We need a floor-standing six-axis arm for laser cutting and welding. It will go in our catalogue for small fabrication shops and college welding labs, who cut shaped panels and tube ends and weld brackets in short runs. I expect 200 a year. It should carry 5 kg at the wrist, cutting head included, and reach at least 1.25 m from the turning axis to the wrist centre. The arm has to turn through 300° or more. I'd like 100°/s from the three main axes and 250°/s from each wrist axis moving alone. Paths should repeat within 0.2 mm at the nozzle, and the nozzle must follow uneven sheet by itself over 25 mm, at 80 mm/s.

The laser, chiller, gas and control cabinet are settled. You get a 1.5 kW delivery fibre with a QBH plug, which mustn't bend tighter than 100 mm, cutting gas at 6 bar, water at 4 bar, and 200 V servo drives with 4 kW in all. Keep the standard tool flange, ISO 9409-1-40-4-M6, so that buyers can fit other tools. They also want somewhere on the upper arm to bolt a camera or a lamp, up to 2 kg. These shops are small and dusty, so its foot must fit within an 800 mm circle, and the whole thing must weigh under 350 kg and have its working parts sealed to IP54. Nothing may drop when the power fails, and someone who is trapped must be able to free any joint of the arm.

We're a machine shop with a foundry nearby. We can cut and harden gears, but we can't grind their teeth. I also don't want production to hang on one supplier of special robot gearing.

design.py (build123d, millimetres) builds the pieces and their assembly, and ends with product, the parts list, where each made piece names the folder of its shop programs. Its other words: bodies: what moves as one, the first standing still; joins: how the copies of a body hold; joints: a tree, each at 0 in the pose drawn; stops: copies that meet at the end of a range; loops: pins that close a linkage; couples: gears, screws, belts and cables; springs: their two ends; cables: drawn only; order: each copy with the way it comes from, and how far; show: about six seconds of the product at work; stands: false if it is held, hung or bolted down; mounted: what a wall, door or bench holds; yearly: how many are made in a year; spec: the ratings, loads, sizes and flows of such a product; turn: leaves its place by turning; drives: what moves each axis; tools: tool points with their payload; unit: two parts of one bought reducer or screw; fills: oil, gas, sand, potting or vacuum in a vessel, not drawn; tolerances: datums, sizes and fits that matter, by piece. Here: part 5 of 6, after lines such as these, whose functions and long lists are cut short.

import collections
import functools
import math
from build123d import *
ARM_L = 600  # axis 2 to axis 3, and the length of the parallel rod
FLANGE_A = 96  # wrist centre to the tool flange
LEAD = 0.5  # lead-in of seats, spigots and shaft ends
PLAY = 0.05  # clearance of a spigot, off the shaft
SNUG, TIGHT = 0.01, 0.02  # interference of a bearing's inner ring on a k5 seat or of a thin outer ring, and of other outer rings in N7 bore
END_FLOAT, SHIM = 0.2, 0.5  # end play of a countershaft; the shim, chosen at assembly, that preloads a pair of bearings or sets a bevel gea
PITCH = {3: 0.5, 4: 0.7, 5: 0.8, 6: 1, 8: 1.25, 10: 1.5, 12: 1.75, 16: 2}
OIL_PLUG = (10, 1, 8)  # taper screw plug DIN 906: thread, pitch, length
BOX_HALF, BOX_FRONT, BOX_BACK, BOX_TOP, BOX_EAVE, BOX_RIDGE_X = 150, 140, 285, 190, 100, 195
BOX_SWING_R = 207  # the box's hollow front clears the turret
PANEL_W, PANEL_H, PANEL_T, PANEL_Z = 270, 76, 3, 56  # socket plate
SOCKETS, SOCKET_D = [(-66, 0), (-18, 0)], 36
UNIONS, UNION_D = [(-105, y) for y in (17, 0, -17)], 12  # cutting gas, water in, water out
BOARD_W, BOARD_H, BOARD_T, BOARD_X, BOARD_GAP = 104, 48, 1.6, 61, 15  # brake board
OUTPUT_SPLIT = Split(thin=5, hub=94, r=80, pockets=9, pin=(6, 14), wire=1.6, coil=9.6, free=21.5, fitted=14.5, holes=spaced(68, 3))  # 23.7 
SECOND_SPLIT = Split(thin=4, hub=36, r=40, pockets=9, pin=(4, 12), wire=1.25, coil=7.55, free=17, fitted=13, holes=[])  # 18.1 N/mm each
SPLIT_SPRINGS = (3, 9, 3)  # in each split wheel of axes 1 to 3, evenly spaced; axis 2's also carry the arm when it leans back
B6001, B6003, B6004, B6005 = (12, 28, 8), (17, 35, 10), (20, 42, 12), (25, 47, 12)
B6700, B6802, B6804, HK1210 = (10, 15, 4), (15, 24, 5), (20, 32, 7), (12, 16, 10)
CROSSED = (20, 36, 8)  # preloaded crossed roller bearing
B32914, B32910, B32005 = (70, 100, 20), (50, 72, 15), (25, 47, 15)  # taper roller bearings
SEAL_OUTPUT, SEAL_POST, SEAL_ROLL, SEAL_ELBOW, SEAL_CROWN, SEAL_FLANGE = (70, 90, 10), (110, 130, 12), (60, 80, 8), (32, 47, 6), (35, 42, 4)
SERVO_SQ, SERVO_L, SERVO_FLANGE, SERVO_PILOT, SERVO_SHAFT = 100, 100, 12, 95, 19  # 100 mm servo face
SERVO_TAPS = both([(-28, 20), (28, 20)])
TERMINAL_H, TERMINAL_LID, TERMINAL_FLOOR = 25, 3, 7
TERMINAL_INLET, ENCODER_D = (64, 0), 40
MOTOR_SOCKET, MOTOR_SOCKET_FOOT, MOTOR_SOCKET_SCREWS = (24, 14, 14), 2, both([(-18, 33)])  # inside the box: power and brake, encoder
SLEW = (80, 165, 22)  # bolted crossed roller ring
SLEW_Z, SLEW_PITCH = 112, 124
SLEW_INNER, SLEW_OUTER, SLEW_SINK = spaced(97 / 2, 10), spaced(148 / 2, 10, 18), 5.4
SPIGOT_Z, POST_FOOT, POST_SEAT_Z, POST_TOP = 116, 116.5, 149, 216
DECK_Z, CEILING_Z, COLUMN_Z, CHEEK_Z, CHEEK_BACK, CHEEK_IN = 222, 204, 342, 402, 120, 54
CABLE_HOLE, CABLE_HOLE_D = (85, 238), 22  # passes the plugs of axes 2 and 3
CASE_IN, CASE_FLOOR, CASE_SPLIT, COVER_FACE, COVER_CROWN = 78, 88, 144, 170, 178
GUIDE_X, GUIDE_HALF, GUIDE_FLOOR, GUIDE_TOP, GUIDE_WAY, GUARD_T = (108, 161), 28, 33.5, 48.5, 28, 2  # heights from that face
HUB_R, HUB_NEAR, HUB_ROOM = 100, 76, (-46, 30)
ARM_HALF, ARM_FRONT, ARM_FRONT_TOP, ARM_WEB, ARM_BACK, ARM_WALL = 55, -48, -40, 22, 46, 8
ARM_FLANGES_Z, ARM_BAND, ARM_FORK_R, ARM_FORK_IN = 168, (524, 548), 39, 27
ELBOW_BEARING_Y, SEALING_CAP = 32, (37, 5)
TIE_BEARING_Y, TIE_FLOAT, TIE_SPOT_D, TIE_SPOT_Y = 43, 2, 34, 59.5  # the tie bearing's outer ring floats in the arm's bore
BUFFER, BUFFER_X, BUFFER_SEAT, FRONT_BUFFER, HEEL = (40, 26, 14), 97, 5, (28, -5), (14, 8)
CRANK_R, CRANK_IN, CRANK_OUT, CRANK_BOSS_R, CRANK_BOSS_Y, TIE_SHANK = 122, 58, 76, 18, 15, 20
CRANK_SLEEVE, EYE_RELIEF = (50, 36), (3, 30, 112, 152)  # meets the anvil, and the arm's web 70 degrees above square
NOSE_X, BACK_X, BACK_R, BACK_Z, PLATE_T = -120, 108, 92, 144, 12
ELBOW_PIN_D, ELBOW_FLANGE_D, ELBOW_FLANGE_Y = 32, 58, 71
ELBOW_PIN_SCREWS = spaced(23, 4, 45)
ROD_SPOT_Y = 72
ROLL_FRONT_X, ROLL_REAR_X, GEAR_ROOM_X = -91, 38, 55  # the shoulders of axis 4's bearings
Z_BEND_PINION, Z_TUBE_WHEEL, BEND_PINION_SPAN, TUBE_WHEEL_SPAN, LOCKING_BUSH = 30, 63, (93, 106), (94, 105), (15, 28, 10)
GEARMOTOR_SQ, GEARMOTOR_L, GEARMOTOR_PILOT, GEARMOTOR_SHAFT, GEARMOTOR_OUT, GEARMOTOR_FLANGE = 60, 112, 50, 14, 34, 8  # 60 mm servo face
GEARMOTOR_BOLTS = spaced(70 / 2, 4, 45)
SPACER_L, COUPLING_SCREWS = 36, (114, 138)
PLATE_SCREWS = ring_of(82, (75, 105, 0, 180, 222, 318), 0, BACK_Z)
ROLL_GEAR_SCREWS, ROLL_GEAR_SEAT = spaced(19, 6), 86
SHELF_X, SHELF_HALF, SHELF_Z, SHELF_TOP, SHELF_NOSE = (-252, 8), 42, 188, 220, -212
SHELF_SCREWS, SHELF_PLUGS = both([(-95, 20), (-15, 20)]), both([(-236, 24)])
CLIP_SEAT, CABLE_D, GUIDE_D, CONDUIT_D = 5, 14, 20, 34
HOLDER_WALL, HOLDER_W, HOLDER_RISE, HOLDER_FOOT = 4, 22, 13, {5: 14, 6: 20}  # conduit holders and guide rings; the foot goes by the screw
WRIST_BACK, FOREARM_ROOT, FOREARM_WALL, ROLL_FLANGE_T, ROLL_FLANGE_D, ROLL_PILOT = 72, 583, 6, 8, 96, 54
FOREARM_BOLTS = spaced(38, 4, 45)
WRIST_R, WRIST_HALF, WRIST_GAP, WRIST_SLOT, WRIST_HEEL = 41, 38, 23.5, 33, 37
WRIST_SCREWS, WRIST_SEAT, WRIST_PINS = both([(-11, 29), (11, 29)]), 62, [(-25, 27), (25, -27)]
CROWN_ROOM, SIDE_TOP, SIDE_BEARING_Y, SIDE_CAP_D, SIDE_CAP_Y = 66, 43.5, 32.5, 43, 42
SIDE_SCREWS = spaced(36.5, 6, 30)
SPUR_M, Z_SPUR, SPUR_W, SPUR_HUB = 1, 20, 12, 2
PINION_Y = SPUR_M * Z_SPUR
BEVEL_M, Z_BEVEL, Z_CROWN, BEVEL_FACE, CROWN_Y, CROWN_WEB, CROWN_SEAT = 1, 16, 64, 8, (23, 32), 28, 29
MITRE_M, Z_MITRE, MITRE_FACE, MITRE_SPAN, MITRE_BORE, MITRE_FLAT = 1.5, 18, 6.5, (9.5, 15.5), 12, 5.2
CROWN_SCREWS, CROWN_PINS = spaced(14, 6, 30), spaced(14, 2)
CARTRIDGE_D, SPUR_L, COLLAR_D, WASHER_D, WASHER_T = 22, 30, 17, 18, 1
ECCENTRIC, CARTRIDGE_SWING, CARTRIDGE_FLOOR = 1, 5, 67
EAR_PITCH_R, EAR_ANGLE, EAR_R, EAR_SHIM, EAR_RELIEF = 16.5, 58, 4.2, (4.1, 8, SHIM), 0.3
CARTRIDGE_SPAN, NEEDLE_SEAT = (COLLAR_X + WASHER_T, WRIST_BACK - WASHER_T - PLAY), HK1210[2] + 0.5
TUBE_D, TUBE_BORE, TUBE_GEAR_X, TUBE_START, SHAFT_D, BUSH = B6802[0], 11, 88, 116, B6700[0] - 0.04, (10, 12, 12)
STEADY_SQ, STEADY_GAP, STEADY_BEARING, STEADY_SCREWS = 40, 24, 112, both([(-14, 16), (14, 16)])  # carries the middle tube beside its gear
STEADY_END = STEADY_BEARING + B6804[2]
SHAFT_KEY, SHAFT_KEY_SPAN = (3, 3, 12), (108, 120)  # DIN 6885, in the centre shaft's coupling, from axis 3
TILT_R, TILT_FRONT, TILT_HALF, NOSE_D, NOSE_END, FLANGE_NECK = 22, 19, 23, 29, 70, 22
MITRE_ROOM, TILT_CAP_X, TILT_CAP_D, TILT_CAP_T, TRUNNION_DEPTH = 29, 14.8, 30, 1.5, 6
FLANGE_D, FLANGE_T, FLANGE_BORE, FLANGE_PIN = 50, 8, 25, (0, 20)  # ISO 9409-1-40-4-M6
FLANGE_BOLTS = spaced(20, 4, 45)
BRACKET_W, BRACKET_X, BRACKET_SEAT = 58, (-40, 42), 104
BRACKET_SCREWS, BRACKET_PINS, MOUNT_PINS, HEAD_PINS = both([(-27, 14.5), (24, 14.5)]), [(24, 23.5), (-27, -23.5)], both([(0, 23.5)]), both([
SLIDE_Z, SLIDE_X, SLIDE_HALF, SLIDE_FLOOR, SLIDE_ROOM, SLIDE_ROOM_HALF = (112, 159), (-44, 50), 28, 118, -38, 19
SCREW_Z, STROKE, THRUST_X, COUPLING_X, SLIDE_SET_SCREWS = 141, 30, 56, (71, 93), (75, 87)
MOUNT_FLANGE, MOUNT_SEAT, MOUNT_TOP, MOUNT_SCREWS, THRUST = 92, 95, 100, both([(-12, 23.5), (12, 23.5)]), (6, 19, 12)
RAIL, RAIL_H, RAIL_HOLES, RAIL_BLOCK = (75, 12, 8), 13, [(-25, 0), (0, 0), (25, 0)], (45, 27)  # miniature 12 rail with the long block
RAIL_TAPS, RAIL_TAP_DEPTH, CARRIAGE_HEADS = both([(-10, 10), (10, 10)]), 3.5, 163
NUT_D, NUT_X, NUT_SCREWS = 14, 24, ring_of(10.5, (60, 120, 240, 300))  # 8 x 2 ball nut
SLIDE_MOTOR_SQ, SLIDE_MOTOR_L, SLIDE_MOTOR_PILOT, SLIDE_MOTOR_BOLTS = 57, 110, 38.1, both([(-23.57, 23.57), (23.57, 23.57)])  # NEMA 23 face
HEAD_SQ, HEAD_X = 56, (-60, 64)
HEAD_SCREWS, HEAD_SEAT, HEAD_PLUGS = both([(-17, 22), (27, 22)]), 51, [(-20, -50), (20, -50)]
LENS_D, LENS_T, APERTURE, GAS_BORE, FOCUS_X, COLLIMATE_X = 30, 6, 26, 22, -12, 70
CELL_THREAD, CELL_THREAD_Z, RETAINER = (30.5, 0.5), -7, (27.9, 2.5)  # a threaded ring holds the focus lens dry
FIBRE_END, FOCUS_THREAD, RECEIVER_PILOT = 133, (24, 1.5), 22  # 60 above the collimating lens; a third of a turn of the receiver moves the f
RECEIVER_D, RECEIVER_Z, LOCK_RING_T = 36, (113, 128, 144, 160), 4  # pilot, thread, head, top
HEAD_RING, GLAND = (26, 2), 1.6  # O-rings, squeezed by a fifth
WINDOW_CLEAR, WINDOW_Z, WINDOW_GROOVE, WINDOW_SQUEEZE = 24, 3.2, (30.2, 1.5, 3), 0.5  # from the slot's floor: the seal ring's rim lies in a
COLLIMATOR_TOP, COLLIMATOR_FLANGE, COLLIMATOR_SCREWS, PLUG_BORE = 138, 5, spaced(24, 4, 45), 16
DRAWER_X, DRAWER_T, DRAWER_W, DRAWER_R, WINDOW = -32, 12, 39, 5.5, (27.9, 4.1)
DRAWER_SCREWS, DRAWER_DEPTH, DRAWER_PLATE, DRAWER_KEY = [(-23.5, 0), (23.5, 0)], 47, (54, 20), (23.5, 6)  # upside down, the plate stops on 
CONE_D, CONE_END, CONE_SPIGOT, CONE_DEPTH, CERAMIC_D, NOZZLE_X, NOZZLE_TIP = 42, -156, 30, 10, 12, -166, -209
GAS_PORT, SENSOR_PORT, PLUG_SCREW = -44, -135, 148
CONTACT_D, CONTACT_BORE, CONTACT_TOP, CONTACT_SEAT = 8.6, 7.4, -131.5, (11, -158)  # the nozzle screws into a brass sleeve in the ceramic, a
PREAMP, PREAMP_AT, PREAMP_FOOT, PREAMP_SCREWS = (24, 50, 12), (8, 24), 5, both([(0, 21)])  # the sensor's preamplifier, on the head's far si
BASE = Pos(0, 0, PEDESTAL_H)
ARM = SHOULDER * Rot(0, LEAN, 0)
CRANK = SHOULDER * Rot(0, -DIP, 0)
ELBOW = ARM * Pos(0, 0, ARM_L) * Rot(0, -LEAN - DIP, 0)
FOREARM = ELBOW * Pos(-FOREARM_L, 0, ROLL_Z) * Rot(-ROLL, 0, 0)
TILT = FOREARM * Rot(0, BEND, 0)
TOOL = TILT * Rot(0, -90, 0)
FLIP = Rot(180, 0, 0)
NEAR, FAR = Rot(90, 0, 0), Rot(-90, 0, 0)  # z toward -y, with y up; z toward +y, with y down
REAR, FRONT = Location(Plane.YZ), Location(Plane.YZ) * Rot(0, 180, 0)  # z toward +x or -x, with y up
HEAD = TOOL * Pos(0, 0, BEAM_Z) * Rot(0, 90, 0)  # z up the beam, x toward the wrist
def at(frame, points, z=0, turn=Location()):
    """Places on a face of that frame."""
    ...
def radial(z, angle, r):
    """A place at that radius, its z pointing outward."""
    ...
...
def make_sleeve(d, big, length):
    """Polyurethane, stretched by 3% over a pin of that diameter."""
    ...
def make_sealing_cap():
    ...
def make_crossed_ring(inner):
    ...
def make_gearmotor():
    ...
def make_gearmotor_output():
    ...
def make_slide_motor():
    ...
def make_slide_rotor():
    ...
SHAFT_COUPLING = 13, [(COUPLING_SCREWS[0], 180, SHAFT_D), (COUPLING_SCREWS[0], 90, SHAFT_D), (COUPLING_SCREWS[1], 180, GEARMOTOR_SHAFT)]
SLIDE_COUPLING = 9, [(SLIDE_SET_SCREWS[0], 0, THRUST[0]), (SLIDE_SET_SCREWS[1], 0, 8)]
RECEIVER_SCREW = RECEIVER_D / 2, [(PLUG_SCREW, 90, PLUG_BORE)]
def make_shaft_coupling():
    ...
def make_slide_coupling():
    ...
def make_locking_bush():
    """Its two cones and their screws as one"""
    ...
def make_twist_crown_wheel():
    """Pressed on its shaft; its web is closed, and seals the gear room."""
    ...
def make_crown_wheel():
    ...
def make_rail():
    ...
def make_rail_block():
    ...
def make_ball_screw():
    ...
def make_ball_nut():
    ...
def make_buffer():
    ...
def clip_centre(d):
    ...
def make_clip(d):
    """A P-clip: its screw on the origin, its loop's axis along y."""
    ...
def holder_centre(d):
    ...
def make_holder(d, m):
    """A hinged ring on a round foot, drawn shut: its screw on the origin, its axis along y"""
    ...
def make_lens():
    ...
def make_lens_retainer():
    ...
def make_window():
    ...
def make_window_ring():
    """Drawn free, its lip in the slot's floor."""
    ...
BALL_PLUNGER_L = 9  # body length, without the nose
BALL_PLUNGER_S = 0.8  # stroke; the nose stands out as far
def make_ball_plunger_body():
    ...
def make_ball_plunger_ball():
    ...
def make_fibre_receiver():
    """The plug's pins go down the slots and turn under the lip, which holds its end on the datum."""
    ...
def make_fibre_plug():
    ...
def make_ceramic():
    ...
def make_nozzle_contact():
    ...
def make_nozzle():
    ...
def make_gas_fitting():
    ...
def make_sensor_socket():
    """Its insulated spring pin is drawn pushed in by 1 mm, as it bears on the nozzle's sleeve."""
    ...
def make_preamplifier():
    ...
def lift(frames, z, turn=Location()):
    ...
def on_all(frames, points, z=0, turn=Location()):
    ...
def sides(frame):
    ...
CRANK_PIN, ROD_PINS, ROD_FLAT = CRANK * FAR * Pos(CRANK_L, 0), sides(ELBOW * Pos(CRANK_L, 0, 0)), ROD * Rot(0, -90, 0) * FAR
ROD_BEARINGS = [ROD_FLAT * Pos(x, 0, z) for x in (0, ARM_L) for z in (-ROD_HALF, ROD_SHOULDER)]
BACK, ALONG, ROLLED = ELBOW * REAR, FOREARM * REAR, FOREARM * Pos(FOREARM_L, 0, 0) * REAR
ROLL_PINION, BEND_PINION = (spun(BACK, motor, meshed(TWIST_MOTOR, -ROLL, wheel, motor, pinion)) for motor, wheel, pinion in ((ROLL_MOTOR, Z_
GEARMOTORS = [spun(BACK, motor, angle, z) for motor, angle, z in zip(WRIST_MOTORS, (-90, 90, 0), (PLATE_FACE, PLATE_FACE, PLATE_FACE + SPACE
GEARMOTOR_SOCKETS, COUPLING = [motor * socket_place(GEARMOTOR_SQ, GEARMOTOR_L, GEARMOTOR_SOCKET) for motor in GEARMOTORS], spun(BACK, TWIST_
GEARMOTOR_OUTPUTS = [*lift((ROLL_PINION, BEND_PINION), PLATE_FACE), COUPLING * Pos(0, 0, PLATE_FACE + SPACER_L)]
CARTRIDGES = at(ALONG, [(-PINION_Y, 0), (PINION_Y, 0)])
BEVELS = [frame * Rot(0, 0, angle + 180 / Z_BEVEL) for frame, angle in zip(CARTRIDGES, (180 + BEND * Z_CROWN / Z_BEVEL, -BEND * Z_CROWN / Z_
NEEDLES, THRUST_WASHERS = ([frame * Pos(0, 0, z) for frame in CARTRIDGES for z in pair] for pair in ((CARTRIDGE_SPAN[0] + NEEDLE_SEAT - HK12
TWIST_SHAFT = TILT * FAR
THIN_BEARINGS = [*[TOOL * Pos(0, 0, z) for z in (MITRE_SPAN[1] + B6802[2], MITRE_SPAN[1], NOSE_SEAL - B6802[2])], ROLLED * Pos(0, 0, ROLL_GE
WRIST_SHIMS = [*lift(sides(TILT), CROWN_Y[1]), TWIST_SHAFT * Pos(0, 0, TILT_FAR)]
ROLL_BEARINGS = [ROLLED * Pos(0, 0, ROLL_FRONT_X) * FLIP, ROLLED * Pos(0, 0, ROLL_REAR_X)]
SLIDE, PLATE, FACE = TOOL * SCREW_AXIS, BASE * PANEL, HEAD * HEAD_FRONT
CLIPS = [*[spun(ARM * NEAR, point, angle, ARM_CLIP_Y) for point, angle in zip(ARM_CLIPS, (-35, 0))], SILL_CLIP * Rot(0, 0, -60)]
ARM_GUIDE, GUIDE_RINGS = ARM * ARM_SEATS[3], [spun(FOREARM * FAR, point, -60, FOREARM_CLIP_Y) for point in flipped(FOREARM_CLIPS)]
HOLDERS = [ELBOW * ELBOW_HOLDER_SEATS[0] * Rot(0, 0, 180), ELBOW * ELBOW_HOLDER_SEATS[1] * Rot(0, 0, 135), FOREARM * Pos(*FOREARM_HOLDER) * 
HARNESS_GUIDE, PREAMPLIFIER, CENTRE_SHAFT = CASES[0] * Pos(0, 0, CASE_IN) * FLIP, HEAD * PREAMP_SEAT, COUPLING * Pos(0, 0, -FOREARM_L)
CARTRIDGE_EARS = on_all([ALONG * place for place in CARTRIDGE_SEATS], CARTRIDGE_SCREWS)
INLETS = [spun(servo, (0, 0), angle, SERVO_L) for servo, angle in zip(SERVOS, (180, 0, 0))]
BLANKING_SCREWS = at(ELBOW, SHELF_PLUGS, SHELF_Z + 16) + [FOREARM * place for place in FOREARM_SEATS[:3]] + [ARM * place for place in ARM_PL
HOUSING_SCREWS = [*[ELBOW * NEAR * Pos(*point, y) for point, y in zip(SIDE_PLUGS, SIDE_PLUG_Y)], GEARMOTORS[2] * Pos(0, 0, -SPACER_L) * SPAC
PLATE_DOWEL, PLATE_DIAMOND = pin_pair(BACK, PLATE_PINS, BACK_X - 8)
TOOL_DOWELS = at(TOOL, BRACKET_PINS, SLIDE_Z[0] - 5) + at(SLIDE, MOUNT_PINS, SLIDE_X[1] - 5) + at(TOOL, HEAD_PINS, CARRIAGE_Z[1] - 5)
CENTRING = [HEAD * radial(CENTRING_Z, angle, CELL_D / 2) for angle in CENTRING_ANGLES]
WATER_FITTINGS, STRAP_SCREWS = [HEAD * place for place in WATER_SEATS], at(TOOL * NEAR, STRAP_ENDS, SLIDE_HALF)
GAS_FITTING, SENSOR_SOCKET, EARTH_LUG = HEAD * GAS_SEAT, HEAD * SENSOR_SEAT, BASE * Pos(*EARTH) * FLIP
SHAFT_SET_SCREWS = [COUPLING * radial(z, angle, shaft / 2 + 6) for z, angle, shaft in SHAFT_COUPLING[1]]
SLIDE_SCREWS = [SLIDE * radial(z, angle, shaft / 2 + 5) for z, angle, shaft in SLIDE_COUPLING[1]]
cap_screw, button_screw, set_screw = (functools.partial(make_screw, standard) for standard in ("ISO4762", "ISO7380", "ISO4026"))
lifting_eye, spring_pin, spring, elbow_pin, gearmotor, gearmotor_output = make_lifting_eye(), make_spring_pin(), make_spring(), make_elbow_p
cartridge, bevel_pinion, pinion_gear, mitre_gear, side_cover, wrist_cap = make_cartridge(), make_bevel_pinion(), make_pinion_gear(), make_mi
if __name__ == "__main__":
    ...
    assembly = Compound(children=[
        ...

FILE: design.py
        ARM * make_lower_arm(),  # Lower arm
        *[ARM * place * make_buffer() for place in BUFFERS],  # Buffer
        *[ARM * place * cap_screw(6, 12) for place in lift(BUFFERS, BUFFER_SEAT)],  # Buffer screw
        ARM * FAR * Pos(0, 0, TIE_BEARING_Y) * make_ball_outer(B6005),  # Tie outer ring
        CRANK * FAR * Pos(0, 0, TIE_BEARING_Y) * make_ball_inner(B6005),  # Tie inner ring
        CRANK * FAR * make_tie_pin(),  # Tie pin
        CRANK * FAR * make_crank(),  # Crank
        CRANK_PIN * Pos(0, 0, CRANK_BOSS_Y) * make_sleeve(2 * CRANK_BOSS_R, *CRANK_SLEEVE),  # Crank sleeve
        CRANK_PIN * make_crank_pin(),  # Crank pin
        CRANK_PIN * make_crank_spacer(),  # Crank spacer
        CRANK_PIN * Pos(0, 0, -CRANK_BOSS_Y) * FLIP * cap_screw(10, 55),  # Crank pin screw
        ROD_FLAT * make_rod(),  # Rod
        *[place * make_ball_inner(B6003) for place in ROD_BEARINGS],  # Rod inner ring
        *[place * make_ball_outer(B6003) for place in ROD_BEARINGS],  # Rod outer ring
        *[place * make_distance_ring() for place in at(ROD_FLAT, [(0, 0), (ARM_L, 0)])],  # Distance ring
        ROD_PINS[0] * make_rod_pin(),  # Rod pin
        ROD_PINS[1] * make_rod_sleeve(),  # Rod sleeve
        ROD_PINS[1] * Pos(0, 0, ROD_SPOT_Y + 4) * cap_screw(10, 60),  # Rod pin screw
        *[place * make_taper_inner(B32005) for place in lift(sides(ELBOW), ELBOW_BEARING_Y + SHIM)],  # Elbow cone
        *[place * make_taper_outer(B32005) for place in lift(sides(ELBOW), ELBOW_BEARING_Y + SHIM)],  # Elbow cup
        *[place * make_washer(37.1, B32005[1] - 0.2, SHIM) for place in lift(sides(ELBOW), ELBOW_BEARING_Y)],  # Elbow shim
        *[place * make_sealing_cap() for place in lift(sides(ELBOW), ARM_FORK_IN)],  # Sealing cap
        *[place * make_seal((ELBOW_PIN_D - PLAY, *SEAL_ELBOW[1:])) for place in lift(sides(ELBOW), ARM_HALF - 1, FLIP)],  # Elbow seal
        *[place * elbow_pin for place in sides(ELBOW)],  # Elbow pin
        *[place * cap_screw(5, 16) for place in on_all(sides(ELBOW), ELBOW_PIN_SCREWS, ELBOW_FLANGE_Y + 6)],  # Elbow pin screw
        ELBOW * make_elbow_housing(),  # Elbow housing
        *[place * button_screw(6, 6) for place in HOUSING_SCREWS],  # Housing blanking screw
        ELBOW * make_shelf(),  # Shelf
        *[place * cap_screw(6, 35) for place in at(ELBOW, SHELF_SCREWS, SHELF_TOP - 7)],  # Shelf screw
        *[place * button_screw(5, 6) for place in BLANKING_SCREWS],  # Blanking screw
        BACK * make_motor_plate(),  # Motor plate
        PLATE_DOWEL * make_dowel(6, 16),  # Plate dowel
        PLATE_DIAMOND * make_diamond_pin(6, 16, 8),  # Plate diamond pin
        *[place * cap_screw(5, 16) for place in at(BACK, PLATE_SCREWS, BACK_X + 7)],  # Motor plate screw
        *[place * gearmotor for place in GEARMOTORS[::2]],  # Gearmotor
        *[place * gearmotor_output for place in GEARMOTOR_OUTPUTS[::2]],  # Gearmotor output
        GEARMOTORS[1] * make_gearmotor(),  # Bend gearmotor
        GEARMOTOR_OUTPUTS[1] * make_gearmotor_output(),  # Bend gearmotor output
        *[place * cap_screw(5, 16) for place in on_all(GEARMOTORS[:2], GEARMOTOR_BOLTS, GEARMOTOR_FLANGE)],  # Gearmotor screw
        GEARMOTORS[2] * Pos(0, 0, -SPACER_L) * make_motor_spacer(),  # Motor spacer
        *[place * cap_screw(5, 55) for place in at(GEARMOTORS[2], GEARMOTOR_BOLTS, GEARMOTOR_FLANGE)],  # Spacer screw
        ROLL_PINION * make_roll_pinion(),  # Roll pinion
        BEND_PINION * make_bend_pinion(),  # Bend pinion
        ROLLED * make_tube_wheel(),  # Tube wheel
        ROLLED * Pos(0, 0, TUBE_WHEEL_SPAN[1] - LOCKING_BUSH[2]) * make_locking_bush(),  # Locking bush
        COUPLING * make_shaft_coupling(),  # Shaft coupling
        *[place * set_screw(4, 6) for place in SHAFT_SET_SCREWS],  # Shaft coupling screw
        *[place * make_taper_inner(B32910) for place in ROLL_BEARINGS],  # Roll cone
        *[place * make_taper_outer(B32910) for place in ROLL_BEARINGS],  # Roll cup
        ROLLED * Pos(0, 0, NOSE_X + 2) * make_seal(SEAL_ROLL),  # Roll seal
        ROLLED * Pos(0, 0, ROLL_REAR_X + B32910[2]) * make_washer(B32910[0] + 0.1, 62, SHIM),  # Roll shim
        ROLLED * make_roll_gear(),  # Roll gear
        *[place * cap_screw(5, 25) for place in at(ROLLED, ROLL_GEAR_SCREWS, ROLL_GEAR_SEAT)],  # Roll gear screw
        ALONG * make_roll_tube(),  # Roll tube
        *[place * cap_screw(8, 25) for place in at(ALONG, FOREARM_BOLTS, FOREARM_ROOT + ROLL_FLANGE_T)],  # Forearm bolt
        FOREARM * make_forearm(),  # Forearm
        ALONG * make_middle_tube(),  # Middle tube
        ALONG * make_tube_gear(),  # Tube gear
        ALONG * Pos(0, 0, TUBE_GEAR_X) * make_washer(BUSH[0] + 0.04, *BUSH[1:]),  # Bush
        ALONG * make_tube_steady(),  # Tube steady
        *[place * cap_screw(4, 55) for place in at(ALONG, STEADY_SCREWS, STEADY_END)],  # Steady screw
        ALONG * Pos(0, 0, STEADY_BEARING) * make_ball_inner(B6804),  # Tube inner ring
        ALONG * Pos(0, 0, STEADY_BEARING) * make_ball_outer(B6804),  # Tube outer ring
        CENTRE_SHAFT * make_centre_shaft(),  # Centre shaft
        CENTRE_SHAFT * CENTRE_KEY * make_key(SHAFT_KEY),  # Centre key
        ALONG * make_centre_gear(),  # Centre gear
        ALONG * Pos(0, 0, SHAFT_SPAN[0]) * make_ball_inner(B6700),  # Centre inner ring
        ALONG * Pos(0, 0, SHAFT_SPAN[0]) * make_ball_outer(B6700),  # Centre outer ring
        FOREARM * make_wrist_fork(),  # Wrist fork
        *[place * make_dowel(4, 12) for place in at(ALONG, WRIST_PINS, WRIST_BACK - 5)],  # Wrist dowel

        *[place * cap_screw(5, 20) for place in at(FOREARM * FRONT, WRIST_SCREWS, -WRIST_SEAT)],  # Wrist screw
        *[ALONG * place * cartridge for place in CARTRIDGE_SEATS],  # Cartridge
        *[place * make_washer(*EAR_SHIM) for place in lift(CARTRIDGE_EARS, CARTRIDGE_FLOOR)],  # Cartridge shim
        *[place * cap_screw(4, 12) for place in lift(CARTRIDGE_EARS, CARTRIDGE_SPAN[1])],  # Cartridge screw
        *[place * make_needle_bearing() for place in NEEDLES],  # Needle bearing
        *[place * make_washer(HK1210[0] + 0.1, WASHER_D, WASHER_T) for place in THRUST_WASHERS],  # Thrust washer
        *[place * bevel_pinion for place in BEVELS],  # Bevel pinion
        *[place * Rot(0, 0, 180 / Z_SPUR) * pinion_gear for place in (CARTRIDGES[0] * Pos(0, 0, WRIST_BACK + SPUR_L) * FLIP, CARTRIDGES[1] * Pos(0, 0, WRIST_BACK))],  # Pinion gear
        TILT * NEAR * Pos(0, 0, PINION_Y) * make_crown_wheel(),  # Crown wheel
        TWIST_SHAFT * Pos(0, 0, PINION_Y) * make_twist_crown_wheel(),  # Twist crown wheel
        *[place * cap_screw(3, 12) for place in at(TILT * NEAR, CROWN_SCREWS, CROWN_SEAT)],  # Crown screw
        *[place * make_dowel(4, 10) for place in at(TILT * NEAR, CROWN_PINS, TILT_HALF - 5)],  # Crown dowel
        *[place * make_seal(SEAL_CROWN) for place in lift(sides(FOREARM), WRIST_GAP)],  # Crown seal
        *[place * make_washer(CROSSED[0] + 0.1, 24, SHIM) for place in WRIST_SHIMS],  # Wrist shim
        *[place * make_crossed_ring(True) for place in lift(sides(FOREARM), SIDE_BEARING_Y)],  # Side inner ring
        *[place * make_crossed_ring(False) for place in lift(sides(FOREARM), SIDE_BEARING_Y)],  # Side outer ring
        *[place * side_cover for place in sides(FOREARM)],  # Side cover
        *[place * cap_screw(3, 8) for place in on_all(sides(FOREARM), SIDE_SCREWS, SIDE_TOP - 3)],  # Side cover screw
        *[place * wrist_cap for place in lift(sides(FOREARM), SIDE_CAP_Y)],  # Wrist cap
        *[place * make_ball_inner(B6802) for place in THIN_BEARINGS],  # Thin inner ring
        *[place * make_ball_outer(B6802) for place in THIN_BEARINGS],  # Thin outer ring
        TILT * make_tilt_housing(),  # Tilt housing
        TILT * REAR * Pos(0, 0, TILT_CAP_X) * make_tilt_cap(),  # Tilt cap
        TWIST_SHAFT * Pos(0, 0, MITRE_SPAN[1]) * make_ball_inner(B6804),  # Twist inner ring
        TWIST_SHAFT * Pos(0, 0, MITRE_SPAN[1]) * make_ball_outer(B6804),  # Twist outer ring
        TILT * NEAR * make_trunnion(),  # Trunnion
        TWIST_SHAFT * make_twist_shaft(),  # Twist shaft
        *[place * mitre_gear for place in (TWIST_SHAFT, TOOL)],  # Mitre gear
        TWIST_SHAFT * Pos(0, 0, MITRE_SPAN[1]) * make_washer(MITRE_BORE + 0.1, 18, SHIM),  # Mitre shim
        TOOL * make_flange(),  # Flange
        TOOL * Pos(0, 0, NOSE_END) * FLIP * make_seal(SEAL_FLANGE),  # Flange seal
        TOOL * Pos(0, 0, MITRE_SPAN[0]) * FLIP * make_washer(5.3, 15, 1.2),  # Mitre washer
        TOOL * Pos(0, 0, MITRE_SPAN[0] - 1.2) * FLIP * cap_screw(5, 12),  # Mitre screw
        TOOL * Pos(*FLANGE_PIN, FLANGE_A - 7) * make_dowel(6, 14),  # Flange dowel
        TOOL * make_tool_bracket(),  # Tool bracket
        *[place * cap_screw(6, 16) for place in at(TOOL, FLANGE_BOLTS, BRACKET_SEAT)],  # Flange screw
        *[place * make_dowel(4, 10) for place in TOOL_DOWELS],  # Tool dowel
        TOOL * make_slide_body(),  # Slide body
        TOOL * Pos(0, 0, SLIDE_Z[1]) * make_slide_wiper(),  # Slide wiper
        *[place * button_screw(4, 16) for place in at(TOOL, BRACKET_SCREWS, SLIDE_FLOOR)],  # Bracket screw
        TOOL * Pos(0, 0, SLIDE_FLOOR) * make_rail(),  # Rail
        TOOL * Pos(0, 0, SLIDE_FLOOR) * make_rail_block(),  # Rail block
        *[place * cap_screw(3, 8) for place in at(TOOL, RAIL_HOLES, SLIDE_FLOOR + RAIL[2] - 4.5)],  # Rail screw
        TOOL * make_carriage(),  # Carriage
        *[place * cap_screw(3, 35) for place in at(TOOL, RAIL_TAPS, CARRIAGE_HEADS)],  # Carriage screw
        *[place * button_screw(4, 6) for place in STRAP_SCREWS],  # Strap screw
        SLIDE * make_ball_nut(),  # Ball nut
        SLIDE * make_ball_screw(),  # Ball screw
        *[place * cap_screw(3, 10) for place in at(SLIDE, NUT_SCREWS, NUT_X + 4)],  # Nut screw
        SLIDE * make_slide_mount(),  # Slide mount
        TOOL * Pos(0, 0, SLIDE_Z[1]) * make_mount_wiper(),  # Mount wiper
        *[SLIDE * place * set_screw(4, 6) for place in lift(COUPLING_WAYS, -LEAD)],  # Mount plug
        *[place * cap_screw(4, 55) for place in at(SLIDE, MOUNT_SCREWS, MOUNT_SEAT)],  # Mount screw
        SLIDE * Pos(0, 0, THRUST_X) * make_ball_inner(THRUST),  # Thrust inner ring
        SLIDE * Pos(0, 0, THRUST_X) * make_ball_outer(THRUST),  # Thrust outer ring
        SLIDE * Pos(0, 0, THRUST_X + THRUST[2]) * make_lock_nut(),  # Thrust nut
        SLIDE * make_slide_coupling(),  # Slide coupling
        *[place * set_screw(3, 5) for place in SLIDE_SCREWS],  # Slide coupling screw
        SLIDE * Pos(0, 0, MOUNT_TOP) * make_slide_motor(),  # Slide motor
        SLIDE * Pos(0, 0, MOUNT_TOP) * make_slide_rotor(),  # Slide rotor
        *[place * cap_screw(4, 12) for place in at(SLIDE, SLIDE_MOTOR_BOLTS, MOUNT_TOP + 5)],  # Slide motor screw
        HEAD * make_head_body(),  # Head body
        *[place * cap_screw(4, 60) for place in at(FACE, HEAD_SCREWS, HEAD_SEAT - HEAD_SQ)],  # Head screw
        HEAD * Pos(0, 0, FOCUS_X) * make_lens(),  # Focus lens
        HEAD * make_lens_cell(),  # Lens cell
        HEAD * Pos(0, 0, FOCUS_X + LENS_T) * make_lens_retainer(),  # Lens retainer
        *[place * set_screw(4, 10) for place in lift(CENTRING[:2], 10)],  # Centring screw
        *[place * Pos(0, 0, BALL_PLUNGER_S / 2) * FLIP * make_ball_plunger_body() for place in CENTRING[2:]],  # Centring plunger
        *[place * Pos(0, 0, BALL_PLUNGER_S) * FLIP * make_ball_plunger_ball() for place in CENTRING[2:]],  # Plunger ball
        HEAD * Pos(0, 0, COLLIMATE_X) * make_lens(),  # Collimating lens
        *[HEAD * Pos(0, 0, z + GLAND / 2) * make_o_ring(HEAD_RING) for z in (COLLIMATE_X + LENS_T, HEAD_X[0] + CONE_DEPTH)],  # Head ring
        HEAD * make_lens_spacer(),  # Lens spacer
        HEAD * make_collimator(),  # Collimator
        *[place * cap_screw(3, 12) for place in at(HEAD, COLLIMATOR_SCREWS, HEAD_X[1] + COLLIMATOR_FLANGE)],  # Collimator screw
        HEAD * make_fibre_receiver(),  # Fibre receiver
        HEAD * Pos(0, 0, COLLIMATOR_TOP) * make_washer(FOCUS_THREAD[0], RECEIVER_D, LOCK_RING_T),  # Focus lock ring
        HEAD * make_fibre_plug(),  # Fibre plug
        HEAD * radial(PLUG_SCREW, 90, (PLUG_BORE - TIGHT) / 2 + 10) * set_screw(5, 10),  # Plug screw
        HEAD * DRAWER * make_drawer(),  # Drawer
        HEAD * Pos(0, 0, DRAWER_X - DRAWER_T / 2 + WINDOW_Z) * make_window(),  # Window
        HEAD * Pos(0, 0, DRAWER_X - DRAWER_T / 2) * make_window_ring(),  # Window ring
        HEAD * DRAWER * Pos(*DRAWER_KEY, -5) * make_dowel(3, 10),  # Drawer key
        *[place * cap_screw(3, 8) for place in at(HEAD * DRAWER, DRAWER_SCREWS, 3)],  # Drawer screw
        HEAD * make_sensor_cone(),  # Sensor cone
        *[place * cap_screw(3, 12) for place in at(HEAD, COLLIMATOR_SCREWS, HEAD_X[0] - COLLIMATOR_FLANGE, FLIP)],  # Cone screw
        HEAD * make_ceramic(),  # Ceramic
        HEAD * make_nozzle_contact(),  # Nozzle contact
        HEAD * make_nozzle(),  # Nozzle
        GAS_FITTING * make_gas_fitting(),  # Gas fitting
        *[place * make_gas_fitting() for place in WATER_FITTINGS],  # Water fitting
        *[HEAD * place * set_screw(5, 5) for place in lift(WATER_PLUGS, -LEAD)],  # Water plug
        *[place * button_screw(3, 6) for place in at(HEAD * NEAR, HEAD_PLUGS, HEAD_SQ / 2)],  # Head blanking screw
        SENSOR_SOCKET * make_sensor_socket(),  # Sensor socket
        PREAMPLIFIER * make_preamplifier(),  # Preamplifier
        *[place * cap_screw(3, 10) for place in at(PREAMPLIFIER, PREAMP_SCREWS, PREAMP_FOOT)],  # Preamplifier screw
        *[place * make_clip(CABLE_D) for place in CLIPS],  # Cable clip
        ARM_GUIDE * make_clip(GUIDE_D),  # Guide clip
        *[place * make_holder(GUIDE_D, 5) for place in GUIDE_RINGS],  # Guide ring
        *[place * button_screw(5, 12) for place in lift([*CLIPS, ARM_GUIDE, *GUIDE_RINGS], CLIP_SEAT)],  # Clip screw
        *[place * make_holder(CONDUIT_D, 6) for place in HOLDERS],  # Conduit holder
        *[place * button_screw(6, 16) for place in lift(HOLDERS, CLIP_SEAT)],  # Holder screw
    ])


# ================================================================ the product
def each(name, *span):
    """The copies of a piece: all up to one number, or from one number to another."""
    return [f"{name}-{k}" for k in range(span[0] if len(span) > 1 else 1, span[-1] + 1)]


def nth(k, *names):
    return [f"{name}-{k}" for name in names]


def one(*names):
    return nth(1, *names)


def batch(name, size, k):
    """The kth set of that size."""
    return each(name, size * (k - 1) + 1, size * k)


def sprung(name, k):
    """The scissor springs or pins of the kth axis."""
    return each(name, sum(SPLIT_SPRINGS[:k - 1]) + 1, sum(SPLIT_SPRINGS[:k]))


def for_each_pin(wheels):
    return [wheel for wheel, count in zip(wheels, SPLIT_SPRINGS) for _ in range(count)]


def rings(name, k):
    return nth(k, f"{name} inner ring", f"{name} outer ring")


def where(frame, *point):
    return [round(v, 4) for v in (frame * Pos(*point or (0, 0, 0))).position]


def way(frame, *direction):
    return [round(v, 6) for v in ((frame * Pos(*direction or (0, 0, 1))).position - frame.position).normalized()]


def hinge(name, on, moves, frame, span=None, **more):
    return {"name": name, "type": "hinge", "on": on, "moves": moves, "at": where(frame), "axis": way(frame), **({"range": span} if span else {}), **more}


def step(frame, travel, *copies):
    """Copies that come down that frame's z."""
    return {"put": [name for part in copies for name in ([part] if isinstance(part, str) else part)], "from": way(frame), "travel": travel}


def group(name, first, *steps):
    return {"group": name, "steps": [{"put": [first] if isinstance(first, str) else first}, *steps]}


def on(body, frame, *places):
    """Points of a cable on one body; three more numbers fix its direction there."""
    return [(body, where(frame, *place[:3]), place[3:] and way(frame, *place[3:])) for place in places]


def smooth(points):
    """Gives each point that has no direction the mean of its two legs'."""
    legs = [(Vector(b[1]) - Vector(a[1])).normalized() for a, b in zip(points, points[1:])]
    return [[body, place, fixed or way(Location(), *(come + go))] for (body, place, fixed), come, go in zip(points, legs[:1] + legs, legs + legs[-1:])]


def cable(d, finish, *runs):
    return {"d": d, "finish": finish, "through": smooth([point for run in runs for point in run])}


def abreast(run, u, v):
    """The same run, that far beside its middle."""
    side, points = Vector(1, 0, 0), []
    for body, place, heading in smooth(run):
        along = Vector(heading)
        side = (side - along * side.dot(along)).normalized()
        points.append((body, where(Pos(Vector(place) + side * u + along.cross(side) * v)), heading))
    return points


def through_base(socket, x, y):
    """From the back of a socket or union, under the base and up through axis 1."""
    return on("base", BASE, (BOX_BACK - 16, socket[0], PANEL_Z + socket[1], -1, 0, 0), (BOX_SWING_R, socket[0] / 2, PANEL_Z + socket[1] / 2), (150, socket[0] / 4 + y, 46 - x / 2), (x + 55, y, 46 - x / 2, -1, 0, 0), (x, y, SLEW_Z, 0, 0, 1), (x, y, POST_TOP - 20, 0, 0, 1))


def bowed_through_base(socket, x, y):
    """The same, with a slack bow under the base that is drawn up as the lower arm leans forward"""
    run = through_base(socket, x, y)
    return run[:1] + on("base", BASE, (219, 0, 60), (162, 81, 49), (92, 94, 33), (24, 24, 38)) + run[-2:]


def through_arm(line, socket):
    """From the base through the covered channel beside the crank, past axis 2 inside the hub and up the beam's near wall"""
    (x, y), (v, h) = line.bore, line.lane
    z = GUIDE_FLOOR + h
    return (through_base(socket, x, y) + on("turret", BASE, (x, y, DECK_Z + 10, 0, 0, 1)) + on("turret", HARNESS_GUIDE, *[(r, v, z, -1, 0, 0) for r in (GUIDE_X[1] + 4, GUIDE_X[0], HUB_R / 2)])
            + on("lower arm", ARM, (-12 - v, z - CASE_IN, HUB_R, 0, 0, 1)))


def clipped(body, frame, d, heading=1):
    return on(body, frame, (*clip_centre(d), 0, heading, 0))


def held(body, frame, d, *places):
    """Straight through a holder or guide ring, by those places on its axis."""
    return on(body, frame * Pos(holder_centre(d)), *[(0, y, 0, 0, places[-1] - places[0], 0) for y in places])


def along_conduit():
    """Up the elbow housing's far side, over its hump, and down under the forearm with slack for axis 4."""
    return (held("elbow", HOLDERS[0], CONDUIT_D, -HOLDER_W, HOLDER_W / 4) + on("elbow", ELBOW, (130, 72, 237)) + held("elbow", HOLDERS[1], CONDUIT_D, -HOLDER_W / 4, HOLDER_W / 4)
            + on("elbow", ELBOW, (-19, -89, 319), (-115, -147, 326), (-198, -181, 285)) + on("forearm", FOREARM, (461, -208, 20), (354, -65, -89)) + held("forearm", HOLDERS[2], CONDUIT_D, -HOLDER_W / 4, HOLDER_W))


def service_loop():
    """A turn on the forearm's far side, which the wrist draws out through the guide ring"""
    return on("forearm", FOREARM, (202, 55, -47), (190, 107, -20), (242, 137, 1), (282, 111, -15), (272, 71, -35), (207, 54, -25)) + held("forearm", GUIDE_RINGS[0], GUIDE_D, HOLDER_W / 2, -HOLDER_W / 2)


def tool_line(line, socket, *runs):
    """From the base to the tool, inside the lower arm and the conduit."""
    bundle = on("lower arm", ARM, (-12, 12, ARM_BAND[0], 0, 0, 1)) + on("elbow", ELBOW, (54, 16, 30), (102, 22, 42), (172, 42, 41), (177, 99, 29), (120, 128, 40)) + along_conduit() + service_loop()
    return cable(line.d, CABLE, through_arm(line, socket), abreast(bundle, *line.bundle), *runs)


def to_terminal_box(k):
    """Along the motor and through the bush in its box."""
    return on("turret", INLETS[k], (*TERMINAL_INLET, -20, 0, 0, 1), (*TERMINAL_INLET, TERMINAL_FLOOR, 0, 0, 1))


def in_terminal_box(box, y):
    """The cable's cores to a socket, and the motor's own lead from it."""
    x, side, z = MOTOR_SOCKET_SCREWS[0][0] + 4, math.copysign(1, y), TERMINAL_FLOOR + MOTOR_SOCKET[2] / 2
    return [cable(4, CABLE, on("turret", box, (*TERMINAL_INLET, TERMINAL_FLOOR, 0, 0, 1), (52, 14 * side, z + 4), (x + MOTOR_SOCKET[0], y, z, -1, 0, 0))),
            cable(3, CABLE, on("turret", box, (x, y, z + 3, -1, 0, 0), (-40, 22 * side, z + 3), (-18, 8.7 * side, z, 1, 0, 0)))]


def to_side_motor(k, side):
    y = side * CASE_IN
    return on("turret", BASE, (50, 16 * side, CABLE_HOLE[1] + 7), (CABLE_HOLE[0], y - 20 * side, CABLE_HOLE[1], 0, side, 0), (CABLE_HOLE[0], y + 10 * side, CABLE_HOLE[1], 0, side, 0)) + to_terminal_box(k)


def plugged(body, frame, high):
    return on(body, frame, (0, 0, high, 0, 0, -1))


def thread(male, d, pitch, points, z0, z1):
    return [{"male": male, "d": d, "pitch": pitch, "from": [x, y, z0], "to": [x, y, z1]} for x, y in points]


def side_threads(m, r, screws):
    return [{"male": False, "d": m, "pitch": PITCH[m], "from": where(radial(z, angle, r)), "to": where(radial(z, angle, shaft / 2))} for z, angle, shaft in screws]


IRON, CAST_ALU, ALU, HARD_ALU, GEAR_STEEL, ALLOY, C45 = "cast iron", "aluminium A356", "aluminium 6061-T6", "aluminium 7075-T6", "case-hardening steel 16MnCr5", "alloy steel 42CrMo4", "steel C45"
WHITE, BLUE, BLACK, CABLE, CENTRE = "#eef0f2 paint", "#0f6ff0 paint", "#24282b paint", "black rubber", [(0, 0)]
MADE = {
    (IRON, "#c3cccd paint"): ["Pedestal"],
    (IRON, WHITE): ["Base", "Turntable", "Turret", "Gear case", "Near cover", "Far cover"],
    ("ductile iron", BLUE): ["Crank"],
    (CAST_ALU, BLUE): ["Lower arm"],
    (CAST_ALU, WHITE): ["Elbow housing", "Shelf", "Forearm"],
    (GEAR_STEEL, "steel"): ["Motor pinion", "First wheel", "Fast shaft", "Second wheel", "Slow shaft", "Output wheel", "Fixed gear", "Roll pinion", "Roll gear", "Bend pinion", "Tube wheel", "Tube gear", "Centre gear", "Pinion gear",
                            "Second scissor wheel", "Output scissor wheel", "Fixed scissor wheel"],
    (ALLOY, "steel"): ["Output shaft", "Gear post", "Roll tube", "Tie pin", "Crank pin", "Trunnion", "Twist shaft"],
    (ALLOY, "zinc steel"): ["Elbow pin", "Spring pin", "Rod pin", "Rod sleeve"],
    (ALLOY, "blackened steel"): ["Flange"],
    (C45, "steel"): ["Crank spacer", "Cartridge", "Middle tube", "Centre shaft"],
    (ALU, BLUE): ["Bearing cap", "Rod"],
    (ALU, WHITE): ["Terminal box", "Motor plate", "Motor spacer", "Side cover"],
    (HARD_ALU, WHITE): ["Wrist fork", "Tilt housing"],
    (ALU, BLACK): ["Tool bracket", "Slide body", "Slide mount"],
    (ALU, "black anodised aluminium"): ["Carriage", "Lens spacer", "Lens cell"],
    (ALU, "aluminium"): ["Head body", "Drawer", "Collimator", "Sensor cone", "Harness guide"],
    ("aluminium 5052-H32", WHITE): ["Terminal lid", "Socket plate"],
    ("aluminium 5052-H32", BLACK): ["Rating plate", "Wrist cap"],
    ("steel DC01", BLUE): ["Hood"],
    ("structural steel S355", WHITE): ["Lifting eye"],
    ("spring steel", WHITE): ["Spring"],
    ("FR4", "green"): ["Brake board"],
    (C45, "blackened steel"): ["Distance ring"],
    (HARD_ALU, "aluminium"): ["Tube steady"],
    ("aluminium 5052-H32", "aluminium"): ["Tilt cap", "Harness guard"],
    ("structural steel S355", "zinc steel"): ["Stop bar"],
    ("felt", "black felt"): ["Slide wiper", "Mount wiper"],
}
STANDARD = {
    "ISO4017 M16x55": ["Foot bolt"], "ISO4762 M12x35": ["Cover bolt"], "ISO4762 M12x30": ["Case bolt"], "ISO4762 M10x120": ["Arm bolt"], "ISO4762 M10x110": ["Crank bolt"],
    "ISO4762 M10x60": ["Rod pin screw"], "ISO4762 M10x55": ["Crank pin screw"], "ISO4762 M10x25": ["Stop bar screw"], "ISO4762 M8x30": ["Spring pin screw"], "ISO4762 M8x25": ["Turntable bolt", "Servo bolt", "Forearm bolt"],
    "ISO4762 M8x20": ["Hook roller screw"], "ISO4762 M6x35": ["Shelf screw"], "ISO4762 M6x16": ["Flange screw"], "ISO4762 M6x12": ["Buffer screw"], "ISO4762 M6x10": ["Gauge pad screw"],
    "ISO4762 M5x55": ["Spacer screw"], "ISO4762 M5x35": ["Base screw"], "ISO4762 M5x30": ["Slewing ring screw"], "ISO4762 M5x25": ["Post screw", "Roll gear screw", "Guide screw"], "ISO4762 M5x20": ["Wrist screw"],
    "ISO4762 M5x16": ["Elbow pin screw", "Motor plate screw", "Gearmotor screw", "Terminal box screw"], "ISO4762 M5x12": ["Socket plate screw", "Cap screw", "Mitre screw", "Battery screw"], "ISO4762 M5x8": ["Earth screw"],
    "ISO4762 M4x60": ["Head screw"], "ISO4762 M4x55": ["Mount screw", "Steady screw"], "ISO4762 M4x12": ["Slide motor screw", "Cartridge screw"],
    "ISO4762 M3x35": ["Carriage screw"], "ISO4762 M3x12": ["Collimator screw", "Cone screw", "Crown screw"], "ISO4762 M3x10": ["Nut screw", "Preamplifier screw"], "ISO4762 M3x8": ["Side cover screw", "Rail screw", "Drawer screw", "Motor socket screw"],
    "ISO7380 M6x6": ["Housing blanking screw"], "ISO7380 M5x12": ["Clip screw"], "ISO7380 M5x10": ["Hood screw"], "ISO7380 M5x6": ["Blanking screw"], "ISO7380 M4x16": ["Bracket screw"], "ISO7380 M4x10": ["Lid screw"],
    "ISO7380 M6x16": ["Holder screw"], "ISO7380 M4x8": ["Guard screw"], "ISO7380 M4x6": ["Strap screw", "Hood blanking screw"], "ISO7380 M3x6": ["Board screw", "Rating plate screw", "Head blanking screw"],
    "ISO4026 M5x5": ["Water plug"], "ISO4026 M5x10": ["Plug screw"], "ISO4026 M4x10": ["Centring screw"], "ISO4026 M4x6": ["Shaft coupling screw", "Mount plug"], "ISO4026 M3x5": ["Slide coupling screw"],
    "ISO4035 M6x0.75": ["Thrust nut"], "ORING 95x3": ["Cap ring"], "ORING 26x2": ["Head ring"],
    "ISO2338 10x20": ["Case dowel"], "ISO2338 8x20": ["Joint dowel", "Output dowel"], "ISO2338 6x16": ["Plate dowel"], "ISO2338 6x14": ["Flange dowel"], "ISO2338 4x12": ["Wrist dowel"], "ISO2338 4x10": ["Crown dowel", "Tool dowel"],
    "ISO2338 6x20": ["Post dowel"], "ISO2338 3x10": ["Drawer key"],
    **{f"BEARING {size}": [f"{name} inner ring", f"{name} outer ring"] for name, size in (("Slow", 6004), ("Fast", 6001), ("Tie", 6005), ("Rod", 6003), ("Thin", 6802), ("Tube", 6804))},
}
# What is sold, its material and finish, and its pieces with their grams and threads.
UNITS = [
    ("crossed roller bearing, bolted rings, sealed, 80 x 165 x 22", "bearing steel", "steel", {"Slewing inner ring": (1100, thread(False, 5, 0.8, SLEW_INNER, SLEW[2], 0)), "Slewing outer ring": (1500,)}),
    ("crossed roller bearing, preloaded, sealed, 20 x 36 x 8", "bearing steel", "steel", {"Side inner ring": (18,), "Side outer ring": (22,)}),
    ("ball bearing 6804 2RS, 20 x 32 x 7", "bearing steel", "steel", {"Twist inner ring": (7,), "Twist outer ring": (11,)}),
    ("taper roller bearing 32914, 70 x 100 x 20", "bearing steel", "steel", {"Main cone": (330,), "Main cup": (160,)}),
    ("taper roller bearing 32910, 50 x 72 x 15", "bearing steel", "steel", {"Roll cone": (130,), "Roll cup": (60,)}),
    ("taper roller bearing 32005, 25 x 47 x 15", "bearing steel", "steel", {"Elbow cone": (75,), "Elbow cup": (40,)}),
    ("ball bearing 6700 ZZ, 10 x 15 x 4", "bearing steel", "steel", {"Centre inner ring": (1,), "Centre outer ring": (1,)}),
    ("paired angular contact ball bearing, 6 x 19 x 12", "bearing steel", "steel", {"Thrust inner ring": (5,), "Thrust outer ring": (11,)}),
    ("drawn cup needle bearing HK1210, 12 x 16 x 10", "bearing steel", "steel", {"Needle bearing": (5,)}),
    ("thrust washer 12 x 18 x 1", "phosphor bronze", "bronze", {"Thrust washer": (1.2,)}),
    ("large washer ISO 7093, 5.3 x 15 x 1.2", "steel", "zinc steel", {"Mitre washer": (1.5,)}),
    *[(f"shim ring {size} x 0.5, DIN 988", "steel", "steel", {name: (grams,)}) for name, size, grams in (("Main shim", "80 x 100", 11), ("Elbow shim", "37 x 47", 3), ("Roll shim", "50 x 62", 4), ("Wrist shim", "20 x 24", 0.5), ("Mitre shim", "12 x 18", 0.5), ("Cartridge shim", "4 x 8", 0.15))],
    ("shim ring 80 x 100 x 1, DIN 988", "steel", "steel", {"Output wheel washer": (22,)}),
    ("hardened shim washer 24 x 44 x 1", "steel", "steel", {"Second wheel washer": (8,)}),
    *[(f"compression spring {split.wire} x {split.coil}, free length {split.free}, {rate} N/mm, ends ground, EN 10270-1", "spring steel", "steel", {name: (grams,)})
      for name, split, rate, grams in (("Output scissor spring", OUTPUT_SPLIT, 23.7, 3), ("Second scissor spring", SECOND_SPLIT, 18.1, 1.4))],
    ("sealed ball bearing roller 8 x 26 x 11, round groove for 5 wire", "bearing steel", "steel", {"Hook roller hub": (8,), "Hook roller": (21,)}),
    ("PTFE-lined plain bush 10 x 12 x 12", "phosphor bronze", "bronze", {"Bush": (3,)}),
    ("AC servo motor 1 kW 200 V 3.2 N m, 100 mm face, bored shaft with lip seal, with 24 V brake and absolute encoder", "aluminium", WHITE, {"Servo": (3400, thread(False, 5, 0.8, SERVO_TAPS, SERVO_L, SERVO_L - 12)), "Servo rotor": (1100,)}),
    *[(f"AC servo gearmotor 200 W 200 V, planetary {ratio}:1 within 3 arcmin, 60 mm face, with 24 V brake and absolute encoder", "aluminium", WHITE, {name: (1400,), f"{name} output": (450,)}) for name, ratio in (("Gearmotor", 16), ("Bend gearmotor", 8))],
    ("brushless servo motor 100 W 24 V, NEMA 23, with 24 V brake and encoder", "aluminium", BLACK, {"Slide motor": (780,), "Slide rotor": (220,)}),
    ("ball screw 8 x 2 with flanged nut, end machined", "steel", "steel", {"Ball screw": (32, thread(True, THRUST[0], 0.75, CENTRE, COUPLING_X[0] + 1, THRUST_X + THRUST[2] - 1)), "Ball nut": (22,)}),
    ("miniature profile rail 12 x 75 with long preloaded block", "stainless steel 420", "steel", {"Rail": (49,), "Rail block": (54, thread(False, 3, 0.5, RAIL_TAPS, RAIL_H, RAIL_H - RAIL_TAP_DEPTH))}),
    ("bevel gear module 1, 64 teeth, with bolt and dowel holes, hardened and lapped", "steel", "steel", {"Crown wheel": (110,)}),
    ("bevel gear module 1, 64 teeth, plain bore, hardened and lapped", "steel", "steel", {"Twist crown wheel": (117,)}),
    ("bevel pinion shaft module 1, 16 teeth, hardened and lapped", "steel", "steel", {"Bevel pinion": (73,)}),
    ("mitre gear module 1.5, 18 teeth, case-hardened and lapped", "steel", "steel", {"Mitre gear": (15,)}),
    ("keyless locking bush (shaft clamp) 15 x 28, with four M3 screws", "steel", "steel", {"Locking bush": (36,)}),
    ("set screw bellows coupling 26 x 36, bores 10 and 14, both with keyways", "aluminium", "aluminium", {"Shaft coupling": (42, side_threads(4, *SHAFT_COUPLING))}),
    ("set screw bellows coupling 18 x 22, bores 6 and 8", "aluminium", "aluminium", {"Slide coupling": (13, side_threads(3, *SLIDE_COUPLING))}),
    ("shaft seal 110 x 130 x 12 NBR", "rubber NBR", "black rubber", {"Post seal": (65,)}),
    ("shaft seal 70 x 90 x 10 NBR", "rubber NBR", "black rubber", {"Output seal": (35,)}),
    ("shaft seal 60 x 80 x 8 NBR", "rubber NBR", "black rubber", {"Roll seal": (27,)}),
    ("shaft seal 35 x 42 x 4 NBR", "rubber NBR", "black rubber", {"Crown seal": (4,)}),
    ("shaft seal 32 x 47 x 6 NBR", "rubber NBR", "black rubber", {"Elbow seal": (9,)}),
    ("shaft seal 18 x 24 x 3 NBR", "rubber NBR", "black rubber", {"Flange seal": (1.5,)}),
    ("sealing cap 37 x 5 NBR", "rubber NBR", "black rubber", {"Sealing cap": (6,)}),
    ("taper screw plug DIN906 M10x1, steel, hexagon socket 5", "mild steel S235", "zinc steel", {"Screw plug": (3.9, thread(True, *OIL_PLUG[:2], CENTRE, 0, -OIL_PLUG[2]))}),
    ("diamond locating pin 8 x 20, shank m6, head f6, hardened", "steel", "steel", {"Joint diamond pin": (5.6,)}),
    ("diamond locating pin 6 x 16, shank m6, head f6, hardened", "steel", "steel", {"Plate diamond pin": (2.7,)}),
    ("slotted spring pin 4 x 18, DIN 1481", "spring steel", "blackened steel", {"Pinion pin": (1,)}),
    ("slotted spring pin 6 x 14, DIN 1481", "spring steel", "blackened steel", {"Output scissor pin": (1.8,)}),
    ("slotted spring pin 4 x 12, DIN 1481", "spring steel", "blackened steel", {"Second scissor pin": (0.7,)}),
    ("parallel key DIN 6885 A 12 x 8 x 22", C45, "steel", {"Output key": (15,)}),

    ("parallel key DIN 6885 A 8 x 7 x 14", C45, "steel", {"Slow key": (5,)}),
    ("parallel key DIN 6885 A 5 x 5 x 11", C45, "steel", {"Fast key": (2,)}),
    ("parallel key DIN 6885 A 3 x 3 x 12", C45, "steel", {"Centre key": (0.8,)}),
    ("circular panel socket M36, keyed, 250 V 20 A", "brass", "nickel", {"Socket": (130, thread(True, SOCKET_D, 1, CENTRE, 0, -16))}),
    ("lock nut M36 x 1", "brass", "nickel", {"Socket nut": (18, thread(False, SOCKET_D, 1, CENTRE, 0, -5))}),
    ("push-in bulkhead union M12 x 1 for 6 tube", "brass", "nickel", {"Bulkhead union": (22, thread(True, UNION_D, 1, CENTRE, 0, -16))}),
    ("lock nut M12 x 1", "brass", "nickel", {"Union nut": (2.5, thread(False, UNION_D, 1, CENTRE, 0, -5))}),
    ("sealing boot for a push button, for an 8 hole", "silicone", "black rubber", {"Button boot": (0.3,)}),
    ("nickel-metal hydride battery pack 24 V 2 Ah, low self-discharge, in an IP65 case with feet, fuse and lead", "PA6", "black plastic", {"Release battery": (750,)}),
    ("latching socket, 6 ways, keyed, for power, earth and brake, 250 V 16 A", "PA6", "white plastic", {"Motor socket": (6,)}),
    ("latching socket, 9 ways, keyed, for the encoder", "PA6", "black plastic", {"Encoder socket": (6,)}),
    ("hexagon standoff M3 x 15, tapped through", "brass", "brass", {"Standoff": (2, thread(False, 3, 0.5, CENTRE, 0, -BOARD_GAP))}),
    ("crimp ring terminal M5, 1.5 to 2.5 mm2", "copper", "nickel", {"Earth lug": (1,)}),
    ("toothed lock washer for M5 socket screw, 5.3 x 8.5 x 0.6", "spring steel", "zinc steel", {"Earth lock washer": (0.2,)}),
    ("split rubber cable grommet 22 x 10 x 7, with strain relief", "rubber NBR", "black rubber", {"Cable bush": (4,)}),
    ("polyurethane buffer 40 x 26 x 14, 90 Shore A, with steel washer", "TPU", "black rubber", {"Buffer": (18,)}),
    ("polyurethane buffer sleeve 35 x 50 x 36, 90 Shore A", "TPU", "black rubber", {"Crank sleeve": (41,)}),
    ("P-clip 14 with spacer foot", "PA6", "black plastic", {"Cable clip": (2,)}),
    ("P-clip 20 with spacer foot", "PA6", "black plastic", {"Guide clip": (3,)}),
    ("hinged cable guide ring 20, smooth bore, for one M5 screw", "PA6-GF30", "black plastic", {"Guide ring": (10,)}),
    ("hinged conduit holder 34, with a rib that grips the corrugation, for one M6 screw", "PA6-GF30", "black plastic", {"Conduit holder": (18,)}),
    ("fused silica lens 30 x 6, f 60, coated for 1070 nm", "glass", "clear", {"Collimating lens": (9,)}),
    ("fused silica lens 30 x 6, f 200, coated for 1070 nm", "glass", "clear", {"Focus lens": (9,)}),  # focus 1 below the nozzle
    ("lens retaining ring M30.5 x 0.5, black anodised", "aluminium", "black anodised aluminium", {"Lens retainer": (0.8, thread(True, *CELL_THREAD, CENTRE, 0, RETAINER[1]))}),
    ("fused silica protective window 27.9 x 4.1", "glass", "clear", {"Window": (5,)}),
    ("profile seal ring for a 27.9 window, with retaining rim, FKM", "rubber FKM", "black rubber", {"Window ring": (1,)}),
    ("QBH fibre plug of the laser's delivery fibre, 1.5 kW, water-cooled", "stainless steel", "aluminium", {"Fibre plug": (240,)}),
    ("QBH bayonet receiver that closes the fibre's interlock loop, M24 x 1.5", "stainless steel", "aluminium",
     {"Fibre receiver": (160, thread(True, *FOCUS_THREAD, CENTRE, *RECEIVER_Z[1:3]) + side_threads(5, *RECEIVER_SCREW))}),
    ("knurled lock ring M24 x 1.5", "aluminium", "aluminium", {"Focus lock ring": (6, thread(False, *FOCUS_THREAD, CENTRE, 0, LOCK_RING_T))}),
    ("ball plunger M4 x 9, slot, steel, 4 to 9 N", "mild steel", "blackened steel", {"Centring plunger": (0.67, thread(True, 4, PITCH[4], CENTRE, -BALL_PLUNGER_L, 0))}),
    ("ball plunger M4 x 9, slot, steel, 4 to 9 N", "hardened steel", "hardened steel", {"Plunger ball": (0.064,)}),
    ("ceramic nozzle holder M12, with a brass contact sleeve M8", "ceramic", "white", {"Ceramic": (7, thread(True, CERAMIC_D, PITCH[CERAMIC_D], CENTRE, CONE_END + 8, CONE_END))}),
    ("ceramic nozzle holder M12, with a brass contact sleeve M8", "brass", "brass", {"Nozzle contact": (6, thread(False, 8, 1.25, CENTRE, NOZZLE_X, CONTACT_SEAT[1] - 0.4))}),
    ("cutting nozzle 1.5, M8, chromed copper", "copper", "chrome", {"Nozzle": (22, thread(True, 8, 1.25, CENTRE, NOZZLE_X + 7, NOZZLE_X))}),
    ("push-in fitting M5 for 6 tube", "brass", "nickel", {"Gas fitting": (6, thread(True, 5, 0.8, CENTRE, -5, 0))}),
    ("stainless push-in fitting M5 for 6 tube", "stainless steel", "steel", {"Water fitting": (6, thread(True, 5, 0.8, CENTRE, -5, 0))}),
    ("sealed coaxial sensor socket M5, with an insulated spring contact pin", "brass", "nickel", {"Sensor socket": (4, thread(True, 5, 0.8, CENTRE, -5, 0))}),
    ("preamplifier for a capacitive height sensor, 24 V 50 mA, coaxial input, keyed 4-pin output, IP65", "aluminium", "aluminium", {"Preamplifier": (30,)}),
]
